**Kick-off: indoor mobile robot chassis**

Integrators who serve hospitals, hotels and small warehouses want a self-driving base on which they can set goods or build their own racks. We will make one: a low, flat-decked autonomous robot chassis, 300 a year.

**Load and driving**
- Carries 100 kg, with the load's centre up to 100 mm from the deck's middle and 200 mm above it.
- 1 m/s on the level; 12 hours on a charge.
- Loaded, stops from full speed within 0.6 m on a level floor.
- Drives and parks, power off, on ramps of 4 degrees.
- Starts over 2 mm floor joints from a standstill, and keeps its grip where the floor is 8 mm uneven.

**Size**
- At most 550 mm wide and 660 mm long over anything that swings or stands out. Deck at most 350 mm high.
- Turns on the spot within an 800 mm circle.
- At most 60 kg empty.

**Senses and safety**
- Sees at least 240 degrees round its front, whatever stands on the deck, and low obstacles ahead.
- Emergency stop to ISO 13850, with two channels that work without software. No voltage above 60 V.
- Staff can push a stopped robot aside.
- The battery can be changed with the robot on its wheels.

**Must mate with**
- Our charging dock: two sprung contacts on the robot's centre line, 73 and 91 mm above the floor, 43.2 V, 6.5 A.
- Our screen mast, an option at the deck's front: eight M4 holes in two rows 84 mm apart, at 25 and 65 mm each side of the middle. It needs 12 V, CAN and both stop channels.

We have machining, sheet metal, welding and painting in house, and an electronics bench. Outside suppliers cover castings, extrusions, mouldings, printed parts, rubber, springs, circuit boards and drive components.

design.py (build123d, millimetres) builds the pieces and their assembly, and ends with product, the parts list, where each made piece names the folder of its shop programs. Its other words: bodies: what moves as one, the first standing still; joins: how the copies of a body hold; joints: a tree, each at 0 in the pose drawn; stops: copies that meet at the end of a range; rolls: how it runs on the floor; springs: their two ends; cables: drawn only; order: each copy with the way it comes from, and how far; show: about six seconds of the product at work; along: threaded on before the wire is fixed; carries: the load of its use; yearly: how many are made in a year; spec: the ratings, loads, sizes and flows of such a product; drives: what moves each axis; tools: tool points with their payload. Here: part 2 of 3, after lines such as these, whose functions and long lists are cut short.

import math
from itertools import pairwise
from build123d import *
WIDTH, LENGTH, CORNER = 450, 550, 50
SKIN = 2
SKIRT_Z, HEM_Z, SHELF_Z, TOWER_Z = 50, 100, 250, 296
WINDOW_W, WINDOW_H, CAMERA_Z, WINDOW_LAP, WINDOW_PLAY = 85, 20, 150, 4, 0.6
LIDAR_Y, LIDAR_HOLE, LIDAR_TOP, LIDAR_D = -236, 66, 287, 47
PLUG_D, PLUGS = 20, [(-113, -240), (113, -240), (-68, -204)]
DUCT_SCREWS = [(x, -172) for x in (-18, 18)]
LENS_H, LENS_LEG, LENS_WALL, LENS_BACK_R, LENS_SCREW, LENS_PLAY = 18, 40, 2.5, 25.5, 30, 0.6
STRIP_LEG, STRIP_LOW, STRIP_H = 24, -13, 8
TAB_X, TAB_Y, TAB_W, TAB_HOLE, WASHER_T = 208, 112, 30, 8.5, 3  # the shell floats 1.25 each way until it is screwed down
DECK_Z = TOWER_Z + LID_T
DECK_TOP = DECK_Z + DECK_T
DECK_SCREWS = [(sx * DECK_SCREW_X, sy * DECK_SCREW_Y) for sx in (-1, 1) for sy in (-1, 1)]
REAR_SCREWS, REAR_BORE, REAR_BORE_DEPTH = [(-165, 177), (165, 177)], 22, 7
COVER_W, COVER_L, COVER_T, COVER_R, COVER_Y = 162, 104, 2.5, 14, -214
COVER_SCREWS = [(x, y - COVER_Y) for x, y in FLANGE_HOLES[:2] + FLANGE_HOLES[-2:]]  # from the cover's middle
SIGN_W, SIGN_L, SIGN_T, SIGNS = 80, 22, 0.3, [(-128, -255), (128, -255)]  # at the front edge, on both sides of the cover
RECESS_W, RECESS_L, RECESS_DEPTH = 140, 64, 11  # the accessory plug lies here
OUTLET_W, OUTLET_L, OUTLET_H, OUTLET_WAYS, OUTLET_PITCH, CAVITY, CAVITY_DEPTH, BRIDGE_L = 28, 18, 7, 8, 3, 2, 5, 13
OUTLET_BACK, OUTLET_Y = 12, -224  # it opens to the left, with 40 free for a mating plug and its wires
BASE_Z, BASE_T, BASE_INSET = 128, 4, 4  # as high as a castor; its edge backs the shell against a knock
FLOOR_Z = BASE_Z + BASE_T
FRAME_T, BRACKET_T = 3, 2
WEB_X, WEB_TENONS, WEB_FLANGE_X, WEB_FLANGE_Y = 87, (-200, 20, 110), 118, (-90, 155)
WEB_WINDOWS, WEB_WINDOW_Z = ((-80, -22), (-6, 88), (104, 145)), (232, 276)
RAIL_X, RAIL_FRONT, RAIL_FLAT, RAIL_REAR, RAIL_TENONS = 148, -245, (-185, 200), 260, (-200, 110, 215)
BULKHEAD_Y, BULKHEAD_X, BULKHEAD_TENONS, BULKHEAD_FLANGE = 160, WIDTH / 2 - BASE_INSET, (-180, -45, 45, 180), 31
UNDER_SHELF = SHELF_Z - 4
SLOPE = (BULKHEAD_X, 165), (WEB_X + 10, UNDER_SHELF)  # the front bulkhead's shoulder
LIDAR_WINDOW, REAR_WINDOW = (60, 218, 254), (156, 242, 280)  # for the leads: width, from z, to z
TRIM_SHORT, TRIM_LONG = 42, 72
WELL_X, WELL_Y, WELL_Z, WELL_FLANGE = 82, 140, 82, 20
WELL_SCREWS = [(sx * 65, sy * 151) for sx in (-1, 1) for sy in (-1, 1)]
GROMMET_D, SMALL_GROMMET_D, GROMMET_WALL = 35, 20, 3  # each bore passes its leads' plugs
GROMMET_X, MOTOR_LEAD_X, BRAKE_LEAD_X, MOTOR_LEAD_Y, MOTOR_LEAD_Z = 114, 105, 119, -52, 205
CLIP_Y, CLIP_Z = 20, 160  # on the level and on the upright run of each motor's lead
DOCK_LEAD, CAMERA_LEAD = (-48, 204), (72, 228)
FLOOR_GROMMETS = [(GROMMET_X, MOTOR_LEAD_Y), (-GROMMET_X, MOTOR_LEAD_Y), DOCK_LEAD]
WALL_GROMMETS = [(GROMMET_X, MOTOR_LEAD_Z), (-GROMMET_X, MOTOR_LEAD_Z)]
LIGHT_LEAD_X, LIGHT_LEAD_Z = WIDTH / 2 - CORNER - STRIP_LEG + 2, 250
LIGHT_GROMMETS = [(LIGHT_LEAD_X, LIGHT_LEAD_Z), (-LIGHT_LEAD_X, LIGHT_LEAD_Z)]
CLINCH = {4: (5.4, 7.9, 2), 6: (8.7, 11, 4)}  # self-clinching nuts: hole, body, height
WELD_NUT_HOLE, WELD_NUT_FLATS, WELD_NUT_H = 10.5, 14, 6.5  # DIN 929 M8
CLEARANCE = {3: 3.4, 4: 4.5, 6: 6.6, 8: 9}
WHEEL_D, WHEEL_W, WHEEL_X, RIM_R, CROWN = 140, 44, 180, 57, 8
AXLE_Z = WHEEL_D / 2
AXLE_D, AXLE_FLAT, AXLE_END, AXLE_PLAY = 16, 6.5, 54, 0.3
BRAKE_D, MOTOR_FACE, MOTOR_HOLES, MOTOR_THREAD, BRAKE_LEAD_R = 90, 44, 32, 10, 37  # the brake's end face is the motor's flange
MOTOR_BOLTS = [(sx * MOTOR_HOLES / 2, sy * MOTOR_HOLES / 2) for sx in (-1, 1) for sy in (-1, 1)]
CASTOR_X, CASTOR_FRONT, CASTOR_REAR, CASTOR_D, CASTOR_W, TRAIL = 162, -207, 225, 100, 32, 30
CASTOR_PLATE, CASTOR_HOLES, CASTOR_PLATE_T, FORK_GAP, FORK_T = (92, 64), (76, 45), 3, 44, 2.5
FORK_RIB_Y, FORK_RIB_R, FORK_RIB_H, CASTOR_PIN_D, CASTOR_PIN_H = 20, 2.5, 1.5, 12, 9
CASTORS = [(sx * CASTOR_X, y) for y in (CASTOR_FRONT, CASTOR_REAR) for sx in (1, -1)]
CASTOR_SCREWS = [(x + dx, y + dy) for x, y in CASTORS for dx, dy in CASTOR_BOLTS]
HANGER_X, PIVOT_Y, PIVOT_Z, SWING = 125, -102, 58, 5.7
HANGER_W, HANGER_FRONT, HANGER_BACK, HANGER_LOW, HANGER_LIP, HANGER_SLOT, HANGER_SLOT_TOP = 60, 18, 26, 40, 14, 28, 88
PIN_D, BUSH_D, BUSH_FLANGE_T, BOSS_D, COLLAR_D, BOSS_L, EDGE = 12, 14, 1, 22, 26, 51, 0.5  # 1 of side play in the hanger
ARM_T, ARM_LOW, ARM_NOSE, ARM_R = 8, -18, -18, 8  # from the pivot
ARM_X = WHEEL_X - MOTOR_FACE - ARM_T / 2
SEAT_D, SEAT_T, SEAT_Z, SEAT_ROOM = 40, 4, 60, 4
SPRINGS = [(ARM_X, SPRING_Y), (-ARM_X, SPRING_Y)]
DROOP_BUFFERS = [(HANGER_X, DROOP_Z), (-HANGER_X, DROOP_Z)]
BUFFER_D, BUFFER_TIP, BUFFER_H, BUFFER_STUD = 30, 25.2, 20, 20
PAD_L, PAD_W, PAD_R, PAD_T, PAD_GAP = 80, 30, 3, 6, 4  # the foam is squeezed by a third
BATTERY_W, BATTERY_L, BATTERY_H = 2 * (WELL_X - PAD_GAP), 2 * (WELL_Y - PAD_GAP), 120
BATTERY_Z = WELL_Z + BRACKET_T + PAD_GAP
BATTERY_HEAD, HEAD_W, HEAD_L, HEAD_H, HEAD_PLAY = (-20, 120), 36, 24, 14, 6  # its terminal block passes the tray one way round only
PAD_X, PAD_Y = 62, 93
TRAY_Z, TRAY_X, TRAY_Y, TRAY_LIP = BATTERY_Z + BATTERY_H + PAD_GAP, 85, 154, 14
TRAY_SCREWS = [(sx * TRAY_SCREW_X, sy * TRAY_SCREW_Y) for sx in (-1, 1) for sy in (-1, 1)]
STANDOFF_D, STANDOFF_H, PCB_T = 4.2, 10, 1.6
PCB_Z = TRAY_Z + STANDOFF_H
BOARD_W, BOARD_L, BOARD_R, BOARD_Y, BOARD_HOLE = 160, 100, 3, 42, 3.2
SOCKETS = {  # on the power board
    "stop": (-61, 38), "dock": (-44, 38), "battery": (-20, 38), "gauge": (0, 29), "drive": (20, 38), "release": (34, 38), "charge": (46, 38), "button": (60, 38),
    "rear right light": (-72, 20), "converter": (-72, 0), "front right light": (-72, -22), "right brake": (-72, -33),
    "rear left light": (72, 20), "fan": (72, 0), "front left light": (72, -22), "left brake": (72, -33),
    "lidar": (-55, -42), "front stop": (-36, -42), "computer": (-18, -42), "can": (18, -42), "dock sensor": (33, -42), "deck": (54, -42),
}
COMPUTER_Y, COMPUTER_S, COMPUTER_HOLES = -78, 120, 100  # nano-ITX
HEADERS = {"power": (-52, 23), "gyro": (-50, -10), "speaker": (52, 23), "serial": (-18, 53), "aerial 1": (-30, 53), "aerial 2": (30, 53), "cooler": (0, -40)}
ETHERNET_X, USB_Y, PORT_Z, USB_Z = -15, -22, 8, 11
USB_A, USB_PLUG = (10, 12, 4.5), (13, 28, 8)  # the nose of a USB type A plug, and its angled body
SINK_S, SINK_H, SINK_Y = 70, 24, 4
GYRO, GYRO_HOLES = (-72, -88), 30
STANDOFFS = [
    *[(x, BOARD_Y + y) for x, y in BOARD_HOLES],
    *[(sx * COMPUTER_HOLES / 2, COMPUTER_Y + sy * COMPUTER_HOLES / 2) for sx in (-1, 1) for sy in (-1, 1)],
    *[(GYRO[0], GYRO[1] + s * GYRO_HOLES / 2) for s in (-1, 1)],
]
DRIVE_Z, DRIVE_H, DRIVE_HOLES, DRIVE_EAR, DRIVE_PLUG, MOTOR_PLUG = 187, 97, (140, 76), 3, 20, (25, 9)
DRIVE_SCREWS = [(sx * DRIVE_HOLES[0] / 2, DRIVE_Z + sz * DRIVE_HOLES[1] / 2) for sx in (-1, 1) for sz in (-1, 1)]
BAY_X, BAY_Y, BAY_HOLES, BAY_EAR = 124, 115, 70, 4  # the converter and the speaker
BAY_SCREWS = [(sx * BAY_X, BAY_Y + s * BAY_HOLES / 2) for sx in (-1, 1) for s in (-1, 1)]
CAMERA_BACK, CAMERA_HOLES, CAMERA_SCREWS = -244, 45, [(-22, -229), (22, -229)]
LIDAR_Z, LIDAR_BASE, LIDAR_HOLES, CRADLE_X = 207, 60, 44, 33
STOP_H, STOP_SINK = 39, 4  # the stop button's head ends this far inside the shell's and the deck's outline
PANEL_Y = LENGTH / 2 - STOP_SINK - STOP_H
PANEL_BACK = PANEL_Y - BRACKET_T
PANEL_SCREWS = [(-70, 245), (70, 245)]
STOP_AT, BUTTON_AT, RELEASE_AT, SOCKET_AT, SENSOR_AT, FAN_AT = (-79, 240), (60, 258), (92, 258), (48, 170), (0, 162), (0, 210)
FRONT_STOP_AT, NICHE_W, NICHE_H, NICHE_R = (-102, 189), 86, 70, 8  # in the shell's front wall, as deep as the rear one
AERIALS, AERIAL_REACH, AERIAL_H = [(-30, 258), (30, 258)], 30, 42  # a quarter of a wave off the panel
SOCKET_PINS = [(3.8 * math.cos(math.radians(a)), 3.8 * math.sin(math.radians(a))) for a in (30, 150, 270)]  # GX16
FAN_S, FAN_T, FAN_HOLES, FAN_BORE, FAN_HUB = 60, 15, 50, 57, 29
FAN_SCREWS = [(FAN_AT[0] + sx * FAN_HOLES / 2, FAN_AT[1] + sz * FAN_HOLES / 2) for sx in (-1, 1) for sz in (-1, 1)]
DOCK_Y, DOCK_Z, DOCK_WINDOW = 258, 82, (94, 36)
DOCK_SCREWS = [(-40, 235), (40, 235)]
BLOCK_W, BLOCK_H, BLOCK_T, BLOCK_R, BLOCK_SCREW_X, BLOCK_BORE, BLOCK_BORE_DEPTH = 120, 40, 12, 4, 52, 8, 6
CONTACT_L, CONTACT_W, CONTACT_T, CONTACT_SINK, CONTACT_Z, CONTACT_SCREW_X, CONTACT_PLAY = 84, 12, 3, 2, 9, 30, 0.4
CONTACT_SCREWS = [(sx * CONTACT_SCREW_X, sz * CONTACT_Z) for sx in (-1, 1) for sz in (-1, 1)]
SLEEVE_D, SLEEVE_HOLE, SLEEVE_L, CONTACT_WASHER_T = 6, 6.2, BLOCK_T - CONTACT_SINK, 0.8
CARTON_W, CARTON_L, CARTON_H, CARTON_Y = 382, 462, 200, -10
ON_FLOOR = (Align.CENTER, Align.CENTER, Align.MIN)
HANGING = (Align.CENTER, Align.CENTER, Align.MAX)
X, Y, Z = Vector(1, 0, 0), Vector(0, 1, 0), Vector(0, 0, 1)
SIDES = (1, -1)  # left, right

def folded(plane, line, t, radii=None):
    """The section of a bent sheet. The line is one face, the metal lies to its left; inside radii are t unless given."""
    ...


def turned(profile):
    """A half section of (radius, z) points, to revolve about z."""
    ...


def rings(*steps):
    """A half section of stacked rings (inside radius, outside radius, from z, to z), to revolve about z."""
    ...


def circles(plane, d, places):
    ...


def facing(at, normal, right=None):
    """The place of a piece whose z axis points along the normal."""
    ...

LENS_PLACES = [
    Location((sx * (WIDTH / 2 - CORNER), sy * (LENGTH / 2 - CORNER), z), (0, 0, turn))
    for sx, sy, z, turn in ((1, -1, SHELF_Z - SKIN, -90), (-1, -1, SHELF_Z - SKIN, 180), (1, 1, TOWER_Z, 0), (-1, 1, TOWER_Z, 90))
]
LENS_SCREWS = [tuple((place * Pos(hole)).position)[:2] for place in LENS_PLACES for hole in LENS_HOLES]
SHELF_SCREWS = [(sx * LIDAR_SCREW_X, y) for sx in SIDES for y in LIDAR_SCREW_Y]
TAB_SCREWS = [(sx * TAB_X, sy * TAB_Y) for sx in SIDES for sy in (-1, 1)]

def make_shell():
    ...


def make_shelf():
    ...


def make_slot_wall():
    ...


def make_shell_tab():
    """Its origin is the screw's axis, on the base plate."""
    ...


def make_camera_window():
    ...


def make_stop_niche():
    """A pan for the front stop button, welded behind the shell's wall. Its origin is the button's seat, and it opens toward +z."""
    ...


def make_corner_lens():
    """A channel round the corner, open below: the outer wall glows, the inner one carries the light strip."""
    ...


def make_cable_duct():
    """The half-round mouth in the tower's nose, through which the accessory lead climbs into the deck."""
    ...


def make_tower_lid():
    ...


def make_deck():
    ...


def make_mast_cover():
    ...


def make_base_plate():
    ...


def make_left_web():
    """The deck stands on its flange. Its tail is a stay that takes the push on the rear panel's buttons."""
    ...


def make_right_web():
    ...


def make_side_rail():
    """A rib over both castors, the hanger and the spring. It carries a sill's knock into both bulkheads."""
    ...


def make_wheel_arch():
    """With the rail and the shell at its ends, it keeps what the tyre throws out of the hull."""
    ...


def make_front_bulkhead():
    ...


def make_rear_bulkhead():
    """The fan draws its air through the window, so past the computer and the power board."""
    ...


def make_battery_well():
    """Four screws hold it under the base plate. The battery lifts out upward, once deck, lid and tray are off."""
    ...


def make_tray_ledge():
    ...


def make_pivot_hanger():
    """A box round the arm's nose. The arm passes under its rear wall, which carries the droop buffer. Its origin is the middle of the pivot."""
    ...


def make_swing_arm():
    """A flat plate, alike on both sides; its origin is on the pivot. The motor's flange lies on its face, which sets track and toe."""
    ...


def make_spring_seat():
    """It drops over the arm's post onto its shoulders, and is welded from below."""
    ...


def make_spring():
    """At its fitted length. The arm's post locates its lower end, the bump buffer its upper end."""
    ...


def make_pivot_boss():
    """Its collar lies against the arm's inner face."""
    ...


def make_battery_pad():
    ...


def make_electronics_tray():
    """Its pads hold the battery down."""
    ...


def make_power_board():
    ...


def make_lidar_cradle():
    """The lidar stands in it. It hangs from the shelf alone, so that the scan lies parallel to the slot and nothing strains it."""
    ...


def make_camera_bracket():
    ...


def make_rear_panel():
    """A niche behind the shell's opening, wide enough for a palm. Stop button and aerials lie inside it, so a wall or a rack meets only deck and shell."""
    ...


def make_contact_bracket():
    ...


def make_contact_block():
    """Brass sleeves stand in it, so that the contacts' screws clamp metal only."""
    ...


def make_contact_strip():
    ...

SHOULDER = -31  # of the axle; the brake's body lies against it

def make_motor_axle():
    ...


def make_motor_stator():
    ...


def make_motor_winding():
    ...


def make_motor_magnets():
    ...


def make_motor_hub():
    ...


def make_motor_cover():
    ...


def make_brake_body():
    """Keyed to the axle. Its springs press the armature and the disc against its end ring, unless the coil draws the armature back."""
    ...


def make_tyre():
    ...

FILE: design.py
def make_motor_seal():
    """Its lip is drawn pressing on the axle."""
    with BuildPart() as seal:
        revolve(turned([(14, -28), (14, -24.5), (12.8, -24.5), (12.8, -27), (10.4, -27), (9.8, -24.5), (9, -24.5), (8.25, -25.3), (9.4, -28)]), Axis.Z)
    return seal.part


def make_ring(inside, outside, low, high):
    """A bearing ring, a washer, a sleeve, a standoff, or a ring of the encoder or the brake."""
    with BuildPart() as ring:
        revolve(rings((inside / 2, outside / 2, low, high)), Axis.Z)
    return ring.part


# ======================================================================== Bought: the castor
# Its origin is the top of its plate, on the swivel's axis; the wheel trails toward +y.

CASTOR_AXLE = (0, TRAIL, CASTOR_D / 2 - BASE_Z)


def make_castor_plate():
    with BuildPart() as plate:
        with BuildSketch():
            RectangleRounded(*CASTOR_PLATE, 7.5)
            with GridLocations(*CASTOR_HOLES, 2, 2):
                Circle(CLEARANCE[8] / 2, mode=Mode.SUBTRACT)
        extrude(amount=-CASTOR_PLATE_T)
        revolve(turned([(0, -CASTOR_PLATE_T), (23, -CASTOR_PLATE_T), (29.5, -7.5), (6, -7.5), (6, -15.7), (9, -15.7), (6, -18.7), (0, -18.7)]), Axis.Z)  # race and king pin
    return plate.part


def make_castor_fork():
    side, crown, axle = FORK_GAP / 2 + FORK_T, -13, CASTOR_AXLE[2]
    brow, toe = (-26, crown - 6), (TRAIL - 8, axle - 10)
    with BuildPart() as fork:
        extrude(folded(Plane.XZ, [(side, -BASE_Z), (side, crown), (-side, crown), (-side, -BASE_Z)], FORK_T), amount=CASTOR_D, both=True)
        with BuildSketch(Plane.YZ) as leg:
            with BuildLine():
                Polyline(toe, (TRAIL + 9, axle - 10), (TRAIL + 9, axle + 20), (32, crown - 12), (32, 0), (-26, 0), brow)
                RadiusArc(brow, toe, -90)
            make_face()
            fillet(leg.vertices().group_by(Axis.Y)[0], 6)
        extrude(amount=side, both=True, mode=Mode.INTERSECT)
        revolve(turned([(0, crown), (32, crown), (29.5, -7.6), (0, -7.6)]), Axis.Z)  # lower race
        Cylinder(6.1, 40, mode=Mode.SUBTRACT)
        with BuildSketch(Plane.XY.offset(axle)):  # a pressed rib runs up each leg
            with Locations(*[(s * (side + FORK_RIB_H - FORK_RIB_R), FORK_RIB_Y) for s in SIDES]):
                Circle(FORK_RIB_R)
            Rectangle(FORK_GAP + FORK_T, CASTOR_D, mode=Mode.SUBTRACT)
        extrude(amount=crown - 2 * FORK_T - axle)
        with Locations(Location(CASTOR_AXLE, (0, 90, 0))):
            Cylinder(4, 2 * side)
        for s in SIDES:  # the axle's round ends
            extrude(circles(Plane.YZ.offset(s * side), CASTOR_PIN_D, [CASTOR_AXLE[1:]]), amount=s * CASTOR_PIN_H)
        ends = fork.edges().group_by(Axis.X)
        chamfer(ends[0] + ends[-1], 1)
    return fork.part


def make_castor_wheel():
    with BuildPart() as wheel:
        Cylinder(CASTOR_D / 2, CASTOR_W)
        fillet(wheel.edges().filter_by(GeomType.CIRCLE), CASTOR_W / 2 - 1)
        Cylinder(8, FORK_GAP - 0.4)
        Hole(4.1)
    return wheel.part


# ======================================================================== Bought: electrics

def make_battery():
    with BuildPart() as battery:
        with BuildSketch():
            RectangleRounded(BATTERY_W, BATTERY_L, 6)
        extrude(amount=BATTERY_H)
        with BuildSketch(Plane.XY.offset(BATTERY_H - 18)):  # the lid's seam
            Rectangle(2 * BATTERY_W, 2 * BATTERY_L)
            RectangleRounded(BATTERY_W - 2, BATTERY_L - 2, 5, mode=Mode.SUBTRACT)
        extrude(amount=1, mode=Mode.SUBTRACT)
        with Locations((0, 0, BATTERY_H)):
            with GridLocations(0, 120, 1, 2):  # two sunk handles
                Box(88, 60, 26, align=HANGING, mode=Mode.SUBTRACT)
                Box(88, 14, 5, align=HANGING)
        with BuildSketch(Plane.XY.offset(BATTERY_H)):  # its leads leave through strain reliefs in this block
            with Locations(BATTERY_HEAD):
                RectangleRounded(HEAD_W, HEAD_L, 3)
        extrude(amount=HEAD_H)
    return battery.part


def make_servo_drive():
    """Its back lies on z = 0 and +y is up. A motor's 16-way plug goes into each end; supply, CAN and the enable line go into the top."""
    with BuildPart() as drive:
        Box(DRIVE_HOLES[0] + 10, DRIVE_H, DRIVE_EAR, align=ON_FLOOR)
        Box(122, DRIVE_H, 31, align=ON_FLOOR)
        with Locations((0, 0, 31)):
            with GridLocations(9, 0, 13, 1):
                Box(4, DRIVE_H, 4, align=HANGING, mode=Mode.SUBTRACT)
        with Locations((0, MOTOR_LEAD_Z - DRIVE_Z, DRIVE_PLUG)):
            Box(144, *MOTOR_PLUG)
        with Locations((0, DRIVE_H / 2, DRIVE_PLUG)):
            Box(64, 8, 12)
        with GridLocations(*DRIVE_HOLES, 2, 2):
            Hole(CLEARANCE[3] / 2)
    return drive.part


def make_computer_board():
    with BuildPart() as board:
        with BuildSketch():
            RectangleRounded(COMPUTER_S, COMPUTER_S, 3)
            with GridLocations(COMPUTER_HOLES, COMPUTER_HOLES, 2, 2):
                Circle(BOARD_HOLE / 2, mode=Mode.SUBTRACT)
        extrude(amount=PCB_T)
        Box(70, 30, 4, align=HANGING)  # memory and solid state drive
    return board.part


def make_computer_sink():
    with BuildPart() as sink:
        with Locations((0, SINK_Y, PCB_T)):
            Box(SINK_S, SINK_S, SINK_H, align=ON_FLOOR)
        with Locations((0, SINK_Y, PCB_T + 5)):
            with GridLocations(4, 0, 17, 1):
                Box(2.5, SINK_S, SINK_H, align=ON_FLOOR, mode=Mode.SUBTRACT)
    return sink.part


def make_computer_ports():
    edge = COMPUTER_S / 2
    with BuildPart() as ports:
        with Locations((0, 0, PCB_T)):
            with Locations((ETHERNET_X, 10 - edge), (-ETHERNET_X, 10 - edge)):
                Box(16, 20, 13, align=ON_FLOOR)
            with Locations((edge - 9, USB_Y)):
                Box(18, 14, 13, align=ON_FLOOR)
            with Locations(*HEADERS.values()):
                Box(8, 6, 7, align=ON_FLOOR)
        with Locations((edge, USB_Y, USB_Z)):
            Box(*USB_A, align=(Align.MAX, Align.CENTER, Align.CENTER), mode=Mode.SUBTRACT)
    return ports.part


def make_usb_plug():
    """The angled plug of the camera's lead. Its nose points to -x, and the lead leaves toward -y."""
    with BuildPart() as plug:
        with Locations((0, USB_A[1] / 2 + 2)):
            Box(*USB_PLUG, align=(Align.MIN, Align.MAX, Align.CENTER))
        fillet(plug.edges().filter_by(Axis.Z).group_by(Axis.X)[-1], 4)
        Box(USB_A[0], USB_A[1], USB_A[2] + 0.08, align=(Align.MAX, Align.CENTER, Align.CENTER))
    return plug.part


def make_gyro():
    with BuildPart() as gyro:
        Box(18, GYRO_HOLES + 8, PCB_T, align=ON_FLOOR)
        Box(14, 18, PCB_T + 7, align=ON_FLOOR)
        with GridLocations(0, GYRO_HOLES, 1, 2):
            Hole(BOARD_HOLE / 2)
    return gyro.part


def make_eared_box(length, width, height, ribs):
    """The potted converter with its fins on top, or the speaker's box with its grille below; ribs is their height."""
    with BuildPart() as box:
        with BuildSketch():
            SlotOverall(BAY_HOLES + 12, 14)
        extrude(amount=BAY_EAR)
        with BuildSketch():
            RectangleRounded(length, width, 3)
        extrude(amount=height)
        with Locations((0, 0, ribs)):
            with GridLocations(6, 0, 8, 1):
                Box(3, width - 8, 6, mode=Mode.SUBTRACT)
        with GridLocations(BAY_HOLES, 0, 2, 1):
            Hole(CLEARANCE[4] / 2)
    return box.part


def make_lidar():
    base, top, head = UNDER_SHELF - LIDAR_Z, LIDAR_TOP - LIDAR_Z, LIDAR_D / 2
    with BuildPart() as lidar:
        with BuildSketch():
            RectangleRounded(LIDAR_BASE, LIDAR_BASE, 6)
        extrude(amount=base)
        revolve(turned([(0, base), (29, base), (29, base + 2), (head, base + 2), (head - 0.7, top - 15), (head, top - 15), (head - 1.3, top - 0.7), (head - 2, top), (0, top)]), Axis.Z)
        with GridLocations(LIDAR_HOLES, LIDAR_HOLES, 2, 2):
            Cylinder(3 / 2, 8, align=ON_FLOOR, mode=Mode.SUBTRACT)
    return lidar.part


def make_depth_camera():
    """Its back lies on z = 0."""
    with BuildPart() as camera:
        with BuildSketch():
            RectangleRounded(90, 25, 10)
        extrude(amount=25)
        with Locations(*[(x, 0, 25) for x in (-25, -8, 8, 25)]):  # projector and imagers
            Cylinder(3.5, 0.5, align=HANGING, mode=Mode.SUBTRACT)
        with GridLocations(CAMERA_HOLES, 0, 2, 1):
            Cylinder(3 / 2, 6, align=ON_FLOOR, mode=Mode.SUBTRACT)
    return camera.part


def make_light_strip():
    """It is drawn on the lens' inner wall."""
    face = LENS_BACK_R + LENS_WALL
    section = rings((face, face + 1.5, STRIP_LOW, STRIP_LOW + STRIP_H))
    with BuildPart() as strip:
        revolve(section, Axis.Z, 90)
        extrude(section, amount=STRIP_LEG, dir=-Y)
        extrude(section.rotate(Axis.Z, 90), amount=STRIP_LEG, dir=-X)
        with Locations((0, 0, STRIP_LOW + STRIP_H / 2)):  # its diodes
            with PolarLocations(face + 1.5, 4, 0, 120):
                Box(2, 3.5, 3)
            with Locations(Location((face + 1.5, -15)), Location((-15, face + 1.5), (0, 0, 90))):
                Box(2, 3.5, 3)
    return strip.part


def make_accessory_plug():
    """Its mouth is the origin, and opens toward +x."""
    with BuildPart() as plug:
        Box(OUTLET_L, OUTLET_W, OUTLET_H, align=(Align.MAX, Align.CENTER, Align.CENTER))
        with GridLocations(0, OUTLET_PITCH, 1, OUTLET_WAYS):
            Box(2 * CAVITY_DEPTH, CAVITY, CAVITY, mode=Mode.SUBTRACT)
    return plug.part


def make_bridging_plug():
    """It closes both stop loops, until the plug of a mast or a top module takes its place."""
    with BuildPart() as plug:
        Box(BRIDGE_L, OUTLET_W, OUTLET_H - 1, align=(Align.MIN, Align.CENTER, Align.CENTER))
        with GridLocations(0, OUTLET_PITCH, 1, OUTLET_WAYS):
            Box(2 * CAVITY_DEPTH, CAVITY, CAVITY)
    return plug.part


def make_fan_frame():
    with BuildPart() as frame:
        with BuildSketch():
            RectangleRounded(FAN_S, FAN_S, 4)
            Circle(FAN_BORE / 2, mode=Mode.SUBTRACT)
            with GridLocations(FAN_HOLES, FAN_HOLES, 2, 2):
                Circle(4.3 / 2, mode=Mode.SUBTRACT)
        extrude(amount=FAN_T)
        with BuildSketch():  # the motor's base and its struts
            Circle(FAN_HUB / 2)
            with PolarLocations(FAN_S / 4, 3, 90):
                Rectangle(FAN_S / 2 - 1, 3.8)
        extrude(amount=2.4)
    return frame.part


def make_fan_rotor():
    with BuildPart() as rotor:
        revolve(rings((0, FAN_HUB / 2, 2.5, FAN_T - 0.5)), Axis.Z)
        for blade in range(7):
            with Locations(Rot(0, 0, 360 * blade / 7) * Location((20, 0, 8.6), (38, 0, 0))):
                Box(14, 15, 1)
    return rotor.part


# Panel parts: the panel's outer face is z = 0, and their bodies lie below it.

def make_stop_body():
    with BuildPart() as body:
        revolve(rings((0, 29.5 / 2, 0, 11), (0, 22 / 2, -13, 0)), Axis.Z)
        fillet(body.edges().group_by(Axis.Z)[-1], 1.2)
        with Locations((0, 0, 11)):
            Cylinder(9.15, 12, mode=Mode.SUBTRACT)
    return body.part


def make_stop_nut():
    with BuildPart() as nut:
        with BuildSketch(Plane.XY.offset(-BRACKET_T)):
            Circle(29 / 2)
            with PolarLocations(29 / 2, 12):
                Circle(1.45, mode=Mode.SUBTRACT)
            Circle(22 / 2, mode=Mode.SUBTRACT)
        extrude(amount=-6)
    return nut.part


def make_stop_head():
    with BuildPart() as head:
        revolve(rings((0, 9, 10.2, 20), (0, 20, 20, STOP_H)), Axis.Z)
        fillet(head.edges().group_by(Axis.Z)[-1], 9.5)
    return head.part


def make_stop_contacts():
    with BuildPart() as contacts:
        with Locations((0, 0, -13)):
            Box(29.5, 29.5, 6, align=HANGING)
        with Locations((0, 0, -19)):
            with GridLocations(10, 0, 2, 1):
                Box(9.7, 38, 28, align=HANGING)
    return contacts.part


def make_button_body():
    with BuildPart() as body:
        revolve(rings((0, 22 / 2, 0, 2), (0, 19 / 2, -16, 0), (0, 8.5, -30, -16)), Axis.Z)
        chamfer(body.edges().group_by(Axis.Z)[-1], 0.8)
        with Locations((0, 0, -3.1)):
            Cylinder(7.35, 9, align=ON_FLOOR, mode=Mode.SUBTRACT)
        with Locations((0, 0, -30)):
            with GridLocations(4.75, 0, 3, 1):
                Box(0.5, 2.8, 7, align=HANGING)
    return body.part


def make_button_cap():
    with BuildPart() as cap:
        revolve(rings((0, 14.5 / 2, -0.5, 2.3)), Axis.Z)
    return cap.part


def make_charge_socket():
    """It goes in from behind, and its nut lies outside. The panel's back is z = 0."""
    with BuildPart() as socket:
        revolve(rings((6.6, 8, -7.5, 11.5), (8, 9.5, -2.5, 0)), Axis.Z)
        with Locations((0, 6.6, 0)):  # the slot for the plug's key
            Box(2.2, 1.2, 12, align=ON_FLOOR, mode=Mode.SUBTRACT)
    return socket.part


def make_socket_insert():
    with BuildPart() as insert:
        revolve(rings((0, 6.6, -7.5, 1)), Axis.Z)
        with Locations(*SOCKET_PINS):
            Hole(1)
    return insert.part


def make_socket_pins():
    with BuildPart() as pins:
        extrude(circles(Plane.XY.offset(-12), 2, SOCKET_PINS), amount=21.5)
    return pins.part


def make_dock_sensor():
    with BuildPart() as sensor:
        revolve(rings((0, 8, 0, 3), (0, 6, -22, 0), (0, 4, 3, 5)), Axis.Z)
        fillet(sensor.edges().group_by(Axis.Z)[-1], 1.5)
    return sensor.part


def make_aerial():
    """Its whip points to +y. It hangs upright in the niche's mouth, deeper than the stop button's head when that is pressed."""
    with BuildPart() as aerial:
        revolve(rings((0, 5, 0, 10), (0, 3.5, 10, AERIAL_REACH), (0, 3, -12, 0)), Axis.Z)
        with BuildSketch(Plane.ZX.offset(-6)):
            with Locations((AERIAL_REACH, 0)):
                Circle(4.5)
        extrude(amount=AERIAL_H + 6)
        fillet(aerial.edges().group_by(Axis.Y)[-1], 3)
    return aerial.part


# ======================================================================== Bought: fasteners and small parts

def make_screw(d, length, head, high, round_by=0.0):
    """A cap, button or pan head screw; the head's underside is z = 0."""
    with BuildPart() as screw:
        Cylinder(head / 2, high, align=ON_FLOOR)
        if round_by:
            fillet(screw.edges().group_by(Axis.Z)[-1], round_by)
        Cylinder(d / 2, length, align=HANGING)
        chamfer(screw.edges().group_by(Axis.Z)[0], d / 10)
        with BuildSketch(Plane.XY.offset(high)):
            RegularPolygon(0.33 * d, 6, major_radius=False)
        extrude(amount=-0.55 * high, mode=Mode.SUBTRACT)
    return screw.part


def make_cap_screw(d, length):
    return make_screw(d, length, {3: 5.5, 4: 7, 6: 10, 8: 13}[d], d, d / 10)


def make_button_screw(d, length):
    return make_screw(d, length, {4: 7.6, 6: 10.5}[d], 0.55 * d, 0.47 * d)


def make_countersunk_screw(d, length):
    head = 1.12 * d
    with BuildPart() as screw:
        revolve(turned([(0, 0), (0, -length), (0.4 * d, -length), (d / 2, d / 10 - length), (d / 2, d / 2 - head), (head, 0)]), Axis.Z)
        with BuildSketch():
            RegularPolygon(0.33 * d, 6, major_radius=False)
        extrude(amount=-0.45 * d, mode=Mode.SUBTRACT)
    return screw.part


def make_hexagon(d, flats, high, low=0.0):
    """A nut."""
    with BuildPart() as nut:
        with BuildSketch(Plane.XY.offset(low)):
            RegularPolygon(flats / 2, 6, major_radius=False)
            Circle(d / 2, mode=Mode.SUBTRACT)
        extrude(amount=high)
    return nut.part


def make_lock_nut(d):
    flats, high, collar = {3: (5.5, 2.4, 1.6), 4: (7, 3.2, 1.8), 10: (16, 8.4, 3)}[d]
    with BuildPart() as nut:
        with BuildSketch():
            RegularPolygon(flats / 2, 6, major_radius=False)
        extrude(amount=high)
        with Locations((0, 0, high)):
            Cone(0.47 * flats, 0.4 * flats, collar, align=ON_FLOOR)
        Hole(d / 2)
    return nut.part


def make_weld_nut():
    with BuildPart() as nut:
        with BuildSketch():
            RegularPolygon(WELD_NUT_FLATS / 2, 6, major_radius=False)
        extrude(amount=WELD_NUT_H)
        Cylinder(WELD_NUT_HOLE / 2 - 0.1, 0.9, align=HANGING)
        Hole(8 / 2)
    return nut.part


def make_pivot_screw():
    """ISO 7379. The shoulder's end is z = 0; the shoulder is drawn at its lower limit."""
    with BuildPart() as screw:
        revolve(rings((0, 9, HANGER_W, HANGER_W + 8), (0, (PIN_D - 0.04) / 2, 0, HANGER_W), (0, 7.9 / 2, -3, 0), (0, 5, -16, -3)), Axis.Z)
        chamfer(screw.edges().group_by(Axis.Z)[0] + screw.edges().group_by(Axis.Z)[-1], 0.7)
        with BuildSketch(Plane.XY.offset(HANGER_W + 8)):
            RegularPolygon(6 / 2, 6, major_radius=False)
        extrude(amount=-4.9, mode=Mode.SUBTRACT)
    return screw.part


def make_pivot_bush():
    with BuildPart() as bush:
        revolve(rings((PIN_D / 2, BUSH_D / 2, -11, 0), (PIN_D / 2, 10, 0, BUSH_FLANGE_T)), Axis.Z)
        chamfer(bush.edges().group_by(Axis.Z)[0].sort_by(SortBy.RADIUS)[-1], EDGE)
    return bush.part


def make_clinch_nut(d):
    shank, body, high = CLINCH[d]
    with BuildPart() as nut:
        revolve(rings((d / 2, shank / 2, -0.9, 0), (d / 2, body / 2, 0, high)), Axis.Z)
    return nut.part


def make_buffer_stud():
    with BuildPart() as stud:
        revolve(rings((0, 4, 0, BUFFER_STUD), (0, BUFFER_D / 2 - 1, -2, 0)), Axis.Z)
    return stud.part


def make_buffer():
    with BuildPart() as buffer:
        Cone(BUFFER_TIP / 2, BUFFER_D / 2, BUFFER_H, align=HANGING)
        fillet(buffer.edges().group_by(Axis.Z)[0], 1.8)
        Cylinder(BUFFER_D / 2 - 1, 2, align=HANGING, mode=Mode.SUBTRACT)
    return buffer.part


def make_grommet(hole, panel):
    """The panel lies from z = 0 down."""
    bore, shank, flange, tip = hole / 2 - GROMMET_WALL, hole / 2 - 0.05, hole / 2 + 2, -panel - 5
    section = [(bore, 1.6), (bore, 0), (shank - 1.25, -0.8), (shank - 1.25, tip), (shank - 0.5, tip), (shank + 0.45, -panel - 0.6), (shank, -panel), (shank, 0), (flange, 0), (flange, 1.6)]
    with BuildPart() as grommet:
        revolve(turned(section), Axis.Z)
        fillet(grommet.edges().group_by(Axis.Z)[-1], 0.8)
        with Locations((0, 0, -0.8)):
            with PolarLocations(hole / 2, 6):  # slots between its fingers
                Box(6, 2, -tip, align=HANGING, mode=Mode.SUBTRACT)
    return grommet.part


def make_cable_clip():
    """The lead runs along x."""
    high = MOTOR_LEAD_X - WEB_X - FRAME_T
    with BuildPart() as clip:
        Box(16, 16, 1.5, align=ON_FLOOR)
        with BuildSketch(Plane.YZ):
            Rectangle(2, high, align=(Align.CENTER, Align.MIN))
            with Locations((0, high)):
                Circle(4.3)
                Circle(3.05, mode=Mode.SUBTRACT)
                Rectangle(4.5, 6, align=(Align.CENTER, Align.MIN), mode=Mode.SUBTRACT)
        extrude(amount=3, both=True)
    return clip.part


def make_edge_trim(length):
    """It saves the leads from a cut edge, which lies along x at z = 0."""
    with BuildPart() as trim:
        with BuildSketch(Plane.YZ):
            with Locations((0, -1.75)):
                RectangleRounded(FRAME_T + 2.4, 6.5, 1)
            Rectangle(FRAME_T, 6, align=(Align.CENTER, Align.MAX), mode=Mode.SUBTRACT)
        extrude(amount=length / 2, both=True)
    return trim.part


def make_hole_plug():
    shank = PLUG_D / 2 - 0.05
    with BuildPart() as plug:
        revolve(turned([(0, 0), (8.7, 0), (8.7, -6), (shank - 0.5, -6), (shank + 0.45, -SKIN - 0.6), (shank, -SKIN), (shank, 0), (12, 0), (12, 0.4), (10, 0.8), (0, 0.8)]), Axis.Z)
        with Locations((0, 0, -0.8)):
            with PolarLocations(PLUG_D / 2, 6):  # slots between its fingers
                Box(6, 2, 6, align=HANGING, mode=Mode.SUBTRACT)
    return plug.part


def make_ring_terminal():
    with BuildPart() as terminal:
        with BuildSketch():
            Circle(3.3)
            Rectangle(9, 4, align=(Align.MIN, Align.CENTER))
            Circle(1.6, mode=Mode.SUBTRACT)
        extrude(amount=0.8)
        with Locations(Location((11, 0, 2.3), (0, 90, 0))):
            Cylinder(2.2, 10)
    return terminal.part


def make_deck_sign():
    with BuildPart() as sign:
        with BuildSketch():
            RectangleRounded(SIGN_W, SIGN_L, 3)
        extrude(amount=SIGN_T)
    return sign.part


def make_carton():
    with BuildPart() as carton:
        Box(CARTON_W, CARTON_L, CARTON_H, align=ON_FLOOR)
        with Locations((0, 0, 6)):
            Box(CARTON_W - 10, CARTON_L - 10, CARTON_H - 11, align=ON_FLOOR, mode=Mode.SUBTRACT)
        with Locations((0, COVER_Y - CARTON_Y)):  # the board gives where it lies on the cover
            Box(COVER_W + 2, COVER_L + 2, COVER_T, align=ON_FLOOR, mode=Mode.SUBTRACT)
    return carton.part


# ======================================================================== Places

def standing(places, z):
    return [Pos(x, y, z) for x, y in places]


def hanging(places, z):
    return [facing((x, y, z), -Z) for x, y in places]


def rearward(places, y):
    """On an upright face at y, pointing to the rear, with the piece's +y up."""
    return [facing((x, y, z), Y, -X) for x, z in places]


def forward(places, y):
    return [facing((x, y, z), -Y) for x, z in places]


def outboard(x, y, z):
    """One on each side, pointing away from the robot's middle."""
    return [facing((s * x, y, z), X * s) for s in SIDES]


def inboard(x, y, z):
    return [facing((s * x, y, z), X * -s) for s in SIDES]


MOTORS = outboard(WHEEL_X, 0, AXLE_Z)
MOTOR_SCREWS = [facing((s * (ARM_X - ARM_T / 2), y, AXLE_Z + z), X * -s) for s in SIDES for y, z in MOTOR_BOLTS]
HANGER_WALL = PIVOT_Y + HANGER_BACK
BUFFERS = standing(SPRINGS, BASE_Z) + rearward(DROOP_BUFFERS, HANGER_WALL - FRAME_T)
PAD_Z = BASE_Z - 2 * BRACKET_T - PAD_W / 2 - 1
PAD_PLACES = [(sx * PAD_X, sy * PAD_Y) for sx in SIDES for sy in SIDES]
PADS = [
    *[place * Rot(0, 0, 90) for place in standing(PAD_PLACES, WELL_Z + BRACKET_T)],
    *inboard(WELL_X, 0, PAD_Z), *forward([(0, PAD_Z)], WELL_Y), *rearward([(0, PAD_Z)], -WELL_Y),
    *[place * Rot(0, 0, 90) for place in hanging(PAD_PLACES, TRAY_Z)],
]
COOLER_AT = Vector(0, COMPUTER_Y + SINK_Y, PCB_Z + PCB_T + SINK_H)
USB_AT = Vector(COMPUTER_S / 2, COMPUTER_Y + USB_Y, PCB_Z + USB_Z)
CLIPS = outboard(WEB_X + FRAME_T, CLIP_Y, MOTOR_LEAD_Z) + [place * Rot(0, 0, 90) for place in outboard(WEB_X + FRAME_T, MOTOR_LEAD_Y, CLIP_Z)]
WEB_TRIMS = [[Location((s * (WEB_X + FRAME_T / 2), sum(window) / 2, WEB_WINDOW_Z[0]), (0, 0, 90)) for s in SIDES] for window in WEB_WINDOWS[:2]]
SLOPE_MIDDLE, SLOPE_WAY = (Vector(SLOPE[0]) + Vector(SLOPE[1])) / 2, Vector(SLOPE[0]) - Vector(SLOPE[1])
SHORT_TRIMS = [
    *WEB_TRIMS[0], Pos(0, -BULKHEAD_Y - FRAME_T / 2, LIDAR_WINDOW[1]),
    *[Location((s * SLOPE_MIDDLE.X, -BULKHEAD_Y - FRAME_T / 2, SLOPE_MIDDLE.Y), (0, s * SLOPE_WAY.get_angle(X), 0)) for s in SIDES],
]
LONG_TRIMS = [*WEB_TRIMS[1], *[Pos(s * (TRIM_LONG + 1) / 2, BULKHEAD_Y + FRAME_T / 2, REAR_WINDOW[1]) for s in SIDES]]
CONTACT_BOLTS = [(x, DOCK_Z + z) for x, z in CONTACT_SCREWS]
CONTACT_Y = DOCK_Y + BLOCK_T - CONTACT_SINK
TERMINAL_Y = DOCK_Y - CONTACT_WASHER_T
LIDAR_BOLTS = [(sx * LIDAR_HOLES / 2, LIDAR_Y + sy * LIDAR_HOLES / 2) for sx in SIDES for sy in SIDES]
PLUG_AT = Vector(OUTLET_BACK + OUTLET_L, OUTLET_Y, DECK_TOP - RECESS_DEPTH + OUTLET_H / 2)
STOPS = rearward([STOP_AT], PANEL_Y) + forward([FRONT_STOP_AT], -PANEL_Y)


def copied(piece, places):
    return [place * piece for place in places]


if __name__ == "__main__":
    assembly = Compound(children=[
        Location() * make_base_plate(),  # Base plate-1
        Location() * make_left_web(),  # Left web-1
        Location() * make_right_web(),  # Right web-1
        Location() * make_front_bulkhead(),  # Front bulkhead-1
        Location() * make_rear_bulkhead(),  # Rear bulkhead-1
        *copied(make_side_rail(), [Pos(RAIL_X, 0), Pos(-RAIL_X - FRAME_T, 0)]),  # Side rail
        *copied(make_wheel_arch(), [Pos(s * (BULKHEAD_X + RAIL_X + FRAME_T) / 2, 0) for s in SIDES]),  # Wheel arch
        *copied(make_tray_ledge(), [Rot(0, 0, 180), Location()]),  # Tray ledge
        *copied(make_pivot_hanger(), [Pos(s * HANGER_X, PIVOT_Y, PIVOT_Z) for s in SIDES]),  # Pivot hanger
        *copied(make_weld_nut(), standing(CASTOR_SCREWS + SPRINGS, FLOOR_Z) + rearward(DROOP_BUFFERS, HANGER_WALL)),  # Weld nut
        *copied(make_clinch_nut(6), standing(WELL_SCREWS, FLOOR_Z)),  # Well nut
        *copied(make_clinch_nut(6), hanging(DECK_SCREWS + REAR_SCREWS, TOWER_Z - FRAME_T)),  # Deck nut
        *copied(make_grommet(GROMMET_D, BASE_T), standing(FLOOR_GROMMETS, FLOOR_Z)),  # Floor grommet
        *copied(make_grommet(GROMMET_D, FRAME_T), rearward(WALL_GROMMETS, BULKHEAD_Y + FRAME_T)),  # Wall grommet
        *copied(make_grommet(SMALL_GROMMET_D, FRAME_T), forward([CAMERA_LEAD], -BULKHEAD_Y - FRAME_T)),  # Camera grommet
        *copied(make_grommet(SMALL_GROMMET_D, FRAME_T), rearward(LIGHT_GROMMETS, BULKHEAD_Y + FRAME_T)),  # Light grommet
        *copied(make_cable_clip(), CLIPS),  # Cable clip
        *copied(make_edge_trim(TRIM_SHORT), SHORT_TRIMS),  # Short edge trim
        *copied(make_edge_trim(TRIM_LONG), LONG_TRIMS),  # Long edge trim

        *copied(make_castor_plate(), standing(CASTORS, BASE_Z)),  # Castor plate

        *copied(make_castor_fork(), standing(CASTORS, BASE_Z)),  # Castor fork
        *copied(make_castor_wheel(), [place * Location(CASTOR_AXLE, (0, 90, 0)) for place in standing(CASTORS, BASE_Z)]),  # Castor wheel
        *copied(make_cap_screw(8, 16), hanging(CASTOR_SCREWS, BASE_Z - CASTOR_PLATE_T)),  # Castor screw

        *copied(make_swing_arm(), [Pos(s * ARM_X, PIVOT_Y, PIVOT_Z) for s in SIDES]),  # Swing arm
        *copied(make_spring_seat(), standing(SPRINGS, SEAT_Z - SEAT_T)),  # Spring seat
        *copied(make_spring(), standing(SPRINGS, SEAT_Z)),  # Spring
        *copied(make_pivot_boss(), outboard(HANGER_X, PIVOT_Y, PIVOT_Z)),  # Pivot boss
        *copied(make_pivot_bush(), outboard(HANGER_X + BOSS_L / 2, PIVOT_Y, PIVOT_Z) + inboard(HANGER_X - BOSS_L / 2, PIVOT_Y, PIVOT_Z)),  # Pivot bush
        *copied(make_pivot_screw(), inboard(HANGER_X + HANGER_W / 2, PIVOT_Y, PIVOT_Z)),  # Pivot screw
        *copied(make_ring(10.5, 20, 0, 2), outboard(HANGER_X + HANGER_W / 2, PIVOT_Y, PIVOT_Z)),  # Pivot washer
        *copied(make_lock_nut(10), outboard(HANGER_X + HANGER_W / 2 + 2, PIVOT_Y, PIVOT_Z)),  # Pivot nut
        *copied(make_cap_screw(6, 16), MOTOR_SCREWS),  # Motor screw
        *copied(make_buffer_stud(), BUFFERS),  # Buffer stud
        *copied(make_buffer(), BUFFERS),  # Buffer

        *copied(make_motor_axle(), MOTORS),  # Motor axle
        *copied(make_motor_stator(), MOTORS),  # Motor stator
        *copied(make_motor_winding(), MOTORS),  # Motor winding
        *copied(make_ring(17, 50, -10.6, -9), MOTORS),  # Encoder board
        *copied(make_ring(17, 22.8, -24, -14), MOTORS),  # Cover bearing inner ring
        *copied(make_ring(15, 20.4, 9, 18), MOTORS),  # Hub bearing inner ring
        *copied(make_ring(22.9, 35, -24, -14), MOTORS),  # Cover bearing outer ring
        *copied(make_ring(20.5, 32, 9, 18), MOTORS),  # Hub bearing outer ring
        *copied(make_motor_seal(), MOTORS),  # Motor seal
        *copied(make_ring(36, 44, -14, -11.6), MOTORS),  # Encoder ring
        *copied(make_motor_magnets(), MOTORS),  # Motor magnet ring
        *copied(make_motor_hub(), MOTORS),  # Motor hub
        *copied(make_motor_cover(), MOTORS),  # Motor cover
        *copied(make_tyre(), MOTORS),  # Tyre
        *copied(make_brake_body(), MOTORS),  # Brake body
        *copied(make_ring(56, 76, SHOULDER - 9, SHOULDER - 0.5), MOTORS),  # Brake coil
        *copied(make_ring(30, BRAKE_D - 6.4, SHOULDER, -28.1), MOTORS),  # Brake armature
        *copied(make_ring(44, 80, -27.9, -24.6), MOTORS),  # Brake disc

        Location() * make_battery_well(),  # Battery well-1
        *copied(make_cap_screw(6, 12), hanging(WELL_SCREWS, BASE_Z - BRACKET_T)),  # Well screw
        *copied(make_battery_pad(), PADS),  # Battery pad
        Pos(0, 0, BATTERY_Z) * make_battery(),  # Battery-1
        Location() * make_electronics_tray(),  # Electronics tray-1
        *copied(make_cap_screw(4, 6), standing(TRAY_SCREWS, TRAY_Z + BRACKET_T)),  # Tray screw
        *copied(make_ring(3, STANDOFF_D, 0, STANDOFF_H), standing(STANDOFFS, TRAY_Z)),  # Standoff
        *copied(make_screw(3, 6, 5.6, 2.4, 1.3), standing(STANDOFFS, PCB_Z + PCB_T)),  # Board screw
        Pos(0, BOARD_Y, PCB_Z) * make_power_board(),  # Power board-1
        Pos(0, COMPUTER_Y, PCB_Z) * make_computer_board(),  # Computer board-1
        Pos(0, COMPUTER_Y, PCB_Z) * make_computer_sink(),  # Computer heat sink-1
        Pos(0, COMPUTER_Y, PCB_Z) * make_computer_ports(),  # Computer ports-1
        Pos(COOLER_AT) * make_fan_frame(),  # Cooler frame-1
        Pos(COOLER_AT) * make_fan_rotor(),  # Cooler rotor-1
        Pos(USB_AT) * make_usb_plug(),  # Camera plug-1
        Pos(*GYRO, PCB_Z) * make_gyro(),  # Gyro-1
        *copied(make_servo_drive(), rearward([(0, DRIVE_Z)], BULKHEAD_Y + FRAME_T)),  # Servo drive
        *copied(make_cap_screw(3, 6), rearward(DRIVE_SCREWS, BULKHEAD_Y + FRAME_T + DRIVE_EAR)),  # Drive screw
        Location((-BAY_X, BAY_Y, FLOOR_Z), (0, 0, 90)) * make_eared_box(58, 40, 22, ribs=22),  # Converter-1
        Location((BAY_X, BAY_Y, FLOOR_Z), (0, 0, 90)) * make_eared_box(56, 32, 18, ribs=0),  # Speaker-1
        *copied(make_cap_screw(4, 8), standing(BAY_SCREWS, FLOOR_Z + BAY_EAR)),  # Bay screw

        Location() * make_lidar_cradle(),  # Lidar cradle-1
        *copied(make_clinch_nut(4), hanging(SHELF_SCREWS, SHELF_Z - SKIN - BRACKET_T)),  # Cradle nut
        Pos(0, LIDAR_Y, LIDAR_Z) * make_lidar(),  # Lidar-1
        *copied(make_cap_screw(3, 8), hanging(LIDAR_BOLTS, LIDAR_Z - BRACKET_T)),  # Lidar screw
        Location() * make_camera_bracket(),  # Camera bracket-1
        *copied(make_depth_camera(), forward([(0, CAMERA_Z)], CAMERA_BACK)),  # Depth camera
        *copied(make_cap_screw(3, 6), rearward([(s * CAMERA_HOLES / 2, CAMERA_Z) for s in SIDES], CAMERA_BACK + BRACKET_T)),  # Camera screw
        *copied(make_cap_screw(4, 6), standing(CAMERA_SCREWS, FLOOR_Z + BRACKET_T)),  # Camera bracket screw

        Location() * make_rear_panel(),  # Rear panel-1
        *copied(make_clinch_nut(6), standing(PANEL_SCREWS, FLOOR_Z + BRACKET_T)),  # Panel nut
        *copied(make_cap_screw(6, 12), hanging(PANEL_SCREWS, BASE_Z)),  # Panel screw
        *copied(make_stop_body(), STOPS),  # Stop button body
        *copied(make_stop_head(), STOPS),  # Stop button head
        *copied(make_stop_nut(), STOPS),  # Stop button nut
        *copied(make_stop_contacts(), STOPS),  # Stop button contacts
        *copied(make_button_body(), rearward([BUTTON_AT], PANEL_Y)),  # Power button body
        *copied(make_button_cap(), rearward([BUTTON_AT], PANEL_Y)),  # Power button cap
        *copied(make_hexagon(19, 22, 3, -BRACKET_T - 3), rearward([BUTTON_AT], PANEL_Y)),  # Power button nut
        *copied(make_button_body(), rearward([RELEASE_AT], PANEL_Y)),  # Release button body
        *copied(make_button_cap(), rearward([RELEASE_AT], PANEL_Y)),  # Release button cap
        *copied(make_hexagon(19, 22, 3, -BRACKET_T - 3), rearward([RELEASE_AT], PANEL_Y)),  # Release button nut
        *copied(make_charge_socket(), rearward([SOCKET_AT], PANEL_BACK)),  # Charge socket
        *copied(make_socket_insert(), rearward([SOCKET_AT], PANEL_BACK)),  # Charge socket insert
        *copied(make_socket_pins(), rearward([SOCKET_AT], PANEL_BACK)),  # Charge socket pins
        *copied(make_hexagon(16, 18, 2, BRACKET_T), rearward([SOCKET_AT], PANEL_BACK)),  # Charge socket nut
        *copied(make_dock_sensor(), rearward([SENSOR_AT], PANEL_Y)),  # Dock sensor
        *copied(make_hexagon(12, 15, 3), forward([SENSOR_AT], PANEL_BACK)),  # Dock sensor nut
        *copied(make_aerial(), [place * Rot(0, 0, 180) for place in rearward(AERIALS, PANEL_Y)]),  # Aerial
        *copied(make_hexagon(6, 8, 2), forward(AERIALS, PANEL_BACK)),  # Aerial nut
        *copied(make_fan_frame(), forward([FAN_AT], PANEL_BACK)),  # Fan frame
        *copied(make_fan_rotor(), forward([FAN_AT], PANEL_BACK)),  # Fan rotor
        *copied(make_button_screw(4, 25), rearward(FAN_SCREWS, PANEL_Y)),  # Fan screw
        *copied(make_lock_nut(4), forward(FAN_SCREWS, PANEL_BACK - FAN_T)),  # Fan nut
        Location() * make_contact_bracket(),  # Contact bracket-1
        *copied(make_cap_screw(4, 8), hanging(DOCK_SCREWS, BASE_Z - BASE_T)),  # Contact bracket screw
        *copied(make_contact_block(), rearward([(0, DOCK_Z)], DOCK_Y)),  # Contact block
        *copied(make_cap_screw(4, 10), rearward([(s * BLOCK_SCREW_X, DOCK_Z) for s in SIDES], DOCK_Y + BLOCK_T - BLOCK_BORE_DEPTH)),  # Block screw
        *copied(make_contact_strip(), rearward([(0, DOCK_Z + s * CONTACT_Z) for s in SIDES], CONTACT_Y)),  # Contact strip
        *copied(make_countersunk_screw(3, 20), rearward(CONTACT_BOLTS, CONTACT_Y + CONTACT_T - 0.04)),  # Contact screw
        *copied(make_ring(3.2, SLEEVE_D, 0, SLEEVE_L), rearward(CONTACT_BOLTS, DOCK_Y)),  # Contact sleeve
        *copied(make_ring(3.2, 9, 0, CONTACT_WASHER_T), forward(CONTACT_BOLTS, DOCK_Y)),  # Contact washer
        *copied(make_ring_terminal(), forward(CONTACT_BOLTS[:2], TERMINAL_Y)),  # Ring terminal
        *copied(make_lock_nut(3), forward(CONTACT_BOLTS[:2], TERMINAL_Y - 0.8) + forward(CONTACT_BOLTS[2:], TERMINAL_Y)),  # Terminal nut

        Location() * make_shell(),  # Shell-1
        Location() * make_shelf(),  # Shelf-1
        Location() * make_slot_wall(),  # Slot wall-1
        *copied(make_stop_niche(), STOPS[1:]),  # Stop niche
        *copied(make_shell_tab(), [Location((x, y, FLOOR_Z), (0, 0, 0 if x > 0 else 180)) for x, y in TAB_SCREWS]),  # Shell tab
        *copied(make_clinch_nut(6), standing(TAB_SCREWS, FLOOR_Z + SKIN)),  # Tab nut
        *copied(make_ring(6.4, 17, 0, WASHER_T), hanging(TAB_SCREWS, BASE_Z)),  # Shell washer
        *copied(make_cap_screw(6, 16), hanging(TAB_SCREWS, BASE_Z - WASHER_T)),  # Shell screw
        *copied(make_button_screw(4, 6), standing(SHELF_SCREWS, SHELF_Z)),  # Shelf screw
        *copied(make_hole_plug(), standing(PLUGS, SHELF_Z)),  # Hole plug
        *copied(make_camera_window(), forward([(0, CAMERA_Z)], SKIN - LENGTH / 2)),  # Camera window
        *copied(make_corner_lens(), LENS_PLACES),  # Corner lens
        *copied(make_light_strip(), LENS_PLACES),  # Light strip
        *copied(make_screw(3.5, 13, 6.6, 2.9, 1.6), standing(LENS_SCREWS[:4], SHELF_Z) + standing(LENS_SCREWS[4:], DECK_Z)),  # Lens screw

        Location() * make_tower_lid(),  # Tower lid-1
        Pos(0, 0, TOWER_Z) * make_cable_duct(),  # Cable duct-1
        *copied(make_screw(2.9, 9.5, 5.5, 2.4, 1.3), standing(DUCT_SCREWS, DECK_Z)),  # Duct screw
        Pos(0, 0, DECK_Z) * make_deck(),  # Deck-1
        *copied(make_deck_sign(), standing(SIGNS, DECK_TOP)),  # Deck sign
        *copied(make_countersunk_screw(6, 25), standing(DECK_SCREWS, DECK_TOP - 0.03)),  # Deck screw
        *copied(make_cap_screw(6, 20), standing(REAR_SCREWS, DECK_TOP - REAR_BORE_DEPTH)),  # Rear deck screw
        Pos(PLUG_AT) * make_accessory_plug(),  # Accessory plug-1
        Pos(PLUG_AT) * make_bridging_plug(),  # Bridging plug-1
        Pos(0, COVER_Y, DECK_TOP) * make_mast_cover(),  # Mast cover-1
        *copied(make_countersunk_screw(4, 12), standing([(x, COVER_Y + y) for x, y in COVER_SCREWS], DECK_TOP + COVER_T - 0.02)),  # Cover screw
        Pos(0, CARTON_Y, DECK_TOP) * make_carton(),  # Carton-1
    ])


# ======================================================================== Harness
# Rails
#   Battery   38.4 V (43.2 full), 27 Ah. Its protection board has a 30 A fuse, counts the charge and reports it by CAN. Main fuse F1, 20 A; all blade fuses are rated 58 V.
#   Drive     battery volts, 6 A rated and 14 A peak, through the DC stop relay K1 (20 A) to the two-channel servo drive; R15 fills its capacitors first, through a diode.
#   Brakes    2 x 0.35 A from the switched rail, through F5, 2 A. Q12 lifts them, through the blocking diode D15 and both stop timers, then pulses to hold them at half voltage.
#   Switched  battery volts, 3.7 A, through F3, 5 A, and the transistor Q7: feeds the brakes, the computer's converter and the board's own. The power button turns it on,
#             and after "off" the controller keeps it on until the robot stands and the computer has shut down.
#   12 V      from the board's step-down, 1.5 A: relay coil, lidar, four lights, fan, and by F4, 0.75 A, the accessory plug. 3.3 V from it: controller, CAN, dock sensor.
#   Computer  12 V, 5 A from the potted converter; its cooler, the camera, the gyro and the speaker draw from the computer.
#   Charge    43.2 V, 6.5 A from the socket or the dock's strips, each through an ideal diode that keeps them dead to the touch, then F2, 10 A.
#             The charger's plug earths the socket's third pin, and the robot then won't drive.
# Each motor's phases, Hall sensors, encoder and thermistor reach the servo drive in one lead; its brake has a lead of its own to the board, which commands the drive by CAN.
# The stop has two channels, one at 12 V and one at 0 V, each through a contact in both stop buttons and a bridge in the accessory plug. Either opens the drive's enable
# line at once, so that the motors brake, and a second later its own timer drops K1 and the brakes, whatever the controller does. The controller reads both channels
# and the drive's rail, and starts again only on command. Without power the springs apply the brakes. All rails are under 60 V, so no metal needs an earth.
# The release button, for pushing the robot, carries only a signal. While it is closed, Q16 holds K1 open; the brakes lift by a return of their own, Q14 and Q15,
# only if the controller has also seen a fresh press at a standstill. It reads the button and the brakes' return, and reports one that sticks.
# Each lead's plug fits one socket of the board only; just the four lights are alike, the two brakes and the two stop buttons.

def lead(d, finish, *corners, moving=None):
    """A cable along straight runs, with bends of 3.2 diameters. With moving = (body, n), its first n points ride on that body."""
    corners = [Vector(p) for p in corners]
    ways = [(b - a).normalized() for a, b in pairwise(corners)]
    stations = [(corners[0], ways[0])]
    for corner, before, after in zip(corners[1:], ways, ways[1:]):
        reach = 3.2 * d * math.tan(math.radians(before.get_angle(after)) / 2)
        stations += [(corner - before * reach, before), (corner + after * reach, after)]
    stations.append((corners[-1], ways[-1]))
    stations = [stations[0], *[b for a, b in pairwise(stations) if (b[0] - a[0]).length > 0.5]]
    body, count = moving or ("frame", 0)
    return {"d": d, "finish": finish, "through": [[body if k < count else "frame", list(at), list(way)] for k, (at, way) in enumerate(stations)]}


def twin(*corners, red_side=1):
    """A red and a black wire, side by side."""
    return [lead(1.6, finish, *[Vector(p) + (X + Y + Z) * 0.6 * s * red_side for p in corners]) for s, finish in zip(SIDES, ("red plastic", "black plastic"))]


def poles(red_side, *corners):
    """The two wires of an XT60 plug, whose pins are 7.2 apart."""
    return [lead(3.6, finish, *[Vector(p) + X * 3.6 * s * red_side for p in corners]) for s, finish in zip(SIDES, ("red plastic", "black plastic"))]


def from_board(socket, lane, rise=7, aside=0.0):
    """Up from a socket of the power board to the height at which the lead runs."""
    x, y = SOCKETS[socket]
    return [(x, BOARD_Y + y + aside, z) for z in (PCB_Z + PCB_T + rise, lane)]


def to_computer(header, lane):
    x, y = HEADERS[header]
    return [(x, COMPUTER_Y + y, lane), (x, COMPUTER_Y + y, PCB_Z + PCB_T + 7)]


def motor_lead(s, arm):
    """Out of the axle, forward beside the arm, up in a slack bow near the pivot, and back along the web to the drive."""
    x, plug_y = s * MOTOR_LEAD_X, BULKHEAD_Y + FRAME_T + DRIVE_PLUG
    inside = s * (WHEEL_X - AXLE_END - 19.5)
    return lead(
        6, "black rubber", (s * (WHEEL_X - AXLE_END), 0, AXLE_Z), (inside, 0, AXLE_Z), (inside, -42, AXLE_Z - 4), (s * 98, -64, 92), (x, MOTOR_LEAD_Y, 118),
        (x, MOTOR_LEAD_Y, MOTOR_LEAD_Z), (x, plug_y, MOTOR_LEAD_Z), (s * 72, plug_y, MOTOR_LEAD_Z), moving=(arm, 4),
    )


def brake_lead(s, side):
    """Out of the brake over the arm, in a slack bow to the same grommet, and in through the web's window."""
    x, z, socket = s * BRAKE_LEAD_X, AXLE_Z + BRAKE_LEAD_R, from_board(f"{side} brake", 256)
    return lead(
        3.5, "grey plastic", (s * (WHEEL_X - MOTOR_FACE), 0, z), (x, 0, z), (x, -30, 84), (x, -56, 92), (x, MOTOR_LEAD_Y, 120),
        (x, MOTOR_LEAD_Y, 256), (x, socket[1][1], 256), *reversed(socket), moving=(f"{side} arm", 3),
    )


def light_leads(s, side):
    """Out through the web's windows: to the front over the bulkhead's shoulder, to the rear through the bulkhead's grommet."""
    x, y, z = s * LIGHT_LEAD_X, LENGTH / 2 - CORNER + LENS_BACK_R + LENS_WALL + 1.5, LIGHT_LEAD_Z
    front, rear = from_board(f"front {side} light", z), from_board(f"rear {side} light", z)
    return [
        *twin(*front, (x, front[1][1], z), (x, -20, z), (x, -60, 222), (x, -y, 222), (x, -y, SHELF_Z - SKIN + STRIP_LOW), red_side=-s),
        *twin(*rear, (x, rear[1][1], z), (x, y, z), (x, y, TOWER_Z + STRIP_LOW), red_side=-s),
    ]


DRIVE_TOP, DRIVE_Y = DRIVE_Z + DRIVE_H / 2 + 4, BULKHEAD_Y + FRAME_T + DRIVE_PLUG
PORT_LANE, PORT_Y, LIDAR_BACK = PCB_Z + PORT_Z, COMPUTER_Y - COMPUTER_S / 2, LIDAR_Y + LIDAR_BASE / 2
BAY_LANE, BAY_DROP, HEAD_TOP = FLOOR_Z + 11, BAY_Y - 43, BATTERY_Z + BATTERY_H + HEAD_H
USB_LEAD = USB_AT + Vector(USB_PLUG[0] / 2, USB_A[1] / 2 + 2 - USB_PLUG[1])
CABLES = [
    motor_lead(1, "left arm"), motor_lead(-1, "right arm"), brake_lead(1, "left"), brake_lead(-1, "right"),
    *light_leads(1, "left"), *light_leads(-1, "right"),
    # the battery's own leads, 2.5 mm2 at each pole and CAN; the drive's supply, and its CAN and enable line
    *poles(-1, *from_board("battery", 264, 15), (*BATTERY_HEAD, 264), (*BATTERY_HEAD, HEAD_TOP)),
    lead(3, "green plastic", *from_board("gauge", 250), *[(BATTERY_HEAD[0] + 12, BATTERY_HEAD[1], z) for z in (250, HEAD_TOP)]),
    *poles(1, *from_board("drive", 264, 15), (SOCKETS["drive"][0], DRIVE_Y, 264), (SOCKETS["drive"][0], DRIVE_Y, DRIVE_TOP)),
    lead(3, "green plastic", *from_board("can", 257), (10, 40, 257), (10, DRIVE_Y, 257), (10, DRIVE_Y, DRIVE_TOP)),
    # rear panel: stop button, power button, brake release, charging socket, dock sensor, fan, aerials
    lead(4, "yellow plastic", *from_board("stop", 273), (SOCKETS["stop"][0], 110, 273), (-72, 140, 273), (-72, PANEL_Y - 33, 273), (-72, PANEL_Y - 33, STOP_AT[1] + 19)),
    lead(4, "grey plastic", *from_board("button", BUTTON_AT[1]), (BUTTON_AT[0], PANEL_Y - 37, BUTTON_AT[1])),
    *twin(*from_board("release", 247), (70, 140, 247), (70, 172, 247), (RELEASE_AT[0], 182, RELEASE_AT[1]), (RELEASE_AT[0], PANEL_Y - 37, RELEASE_AT[1])),
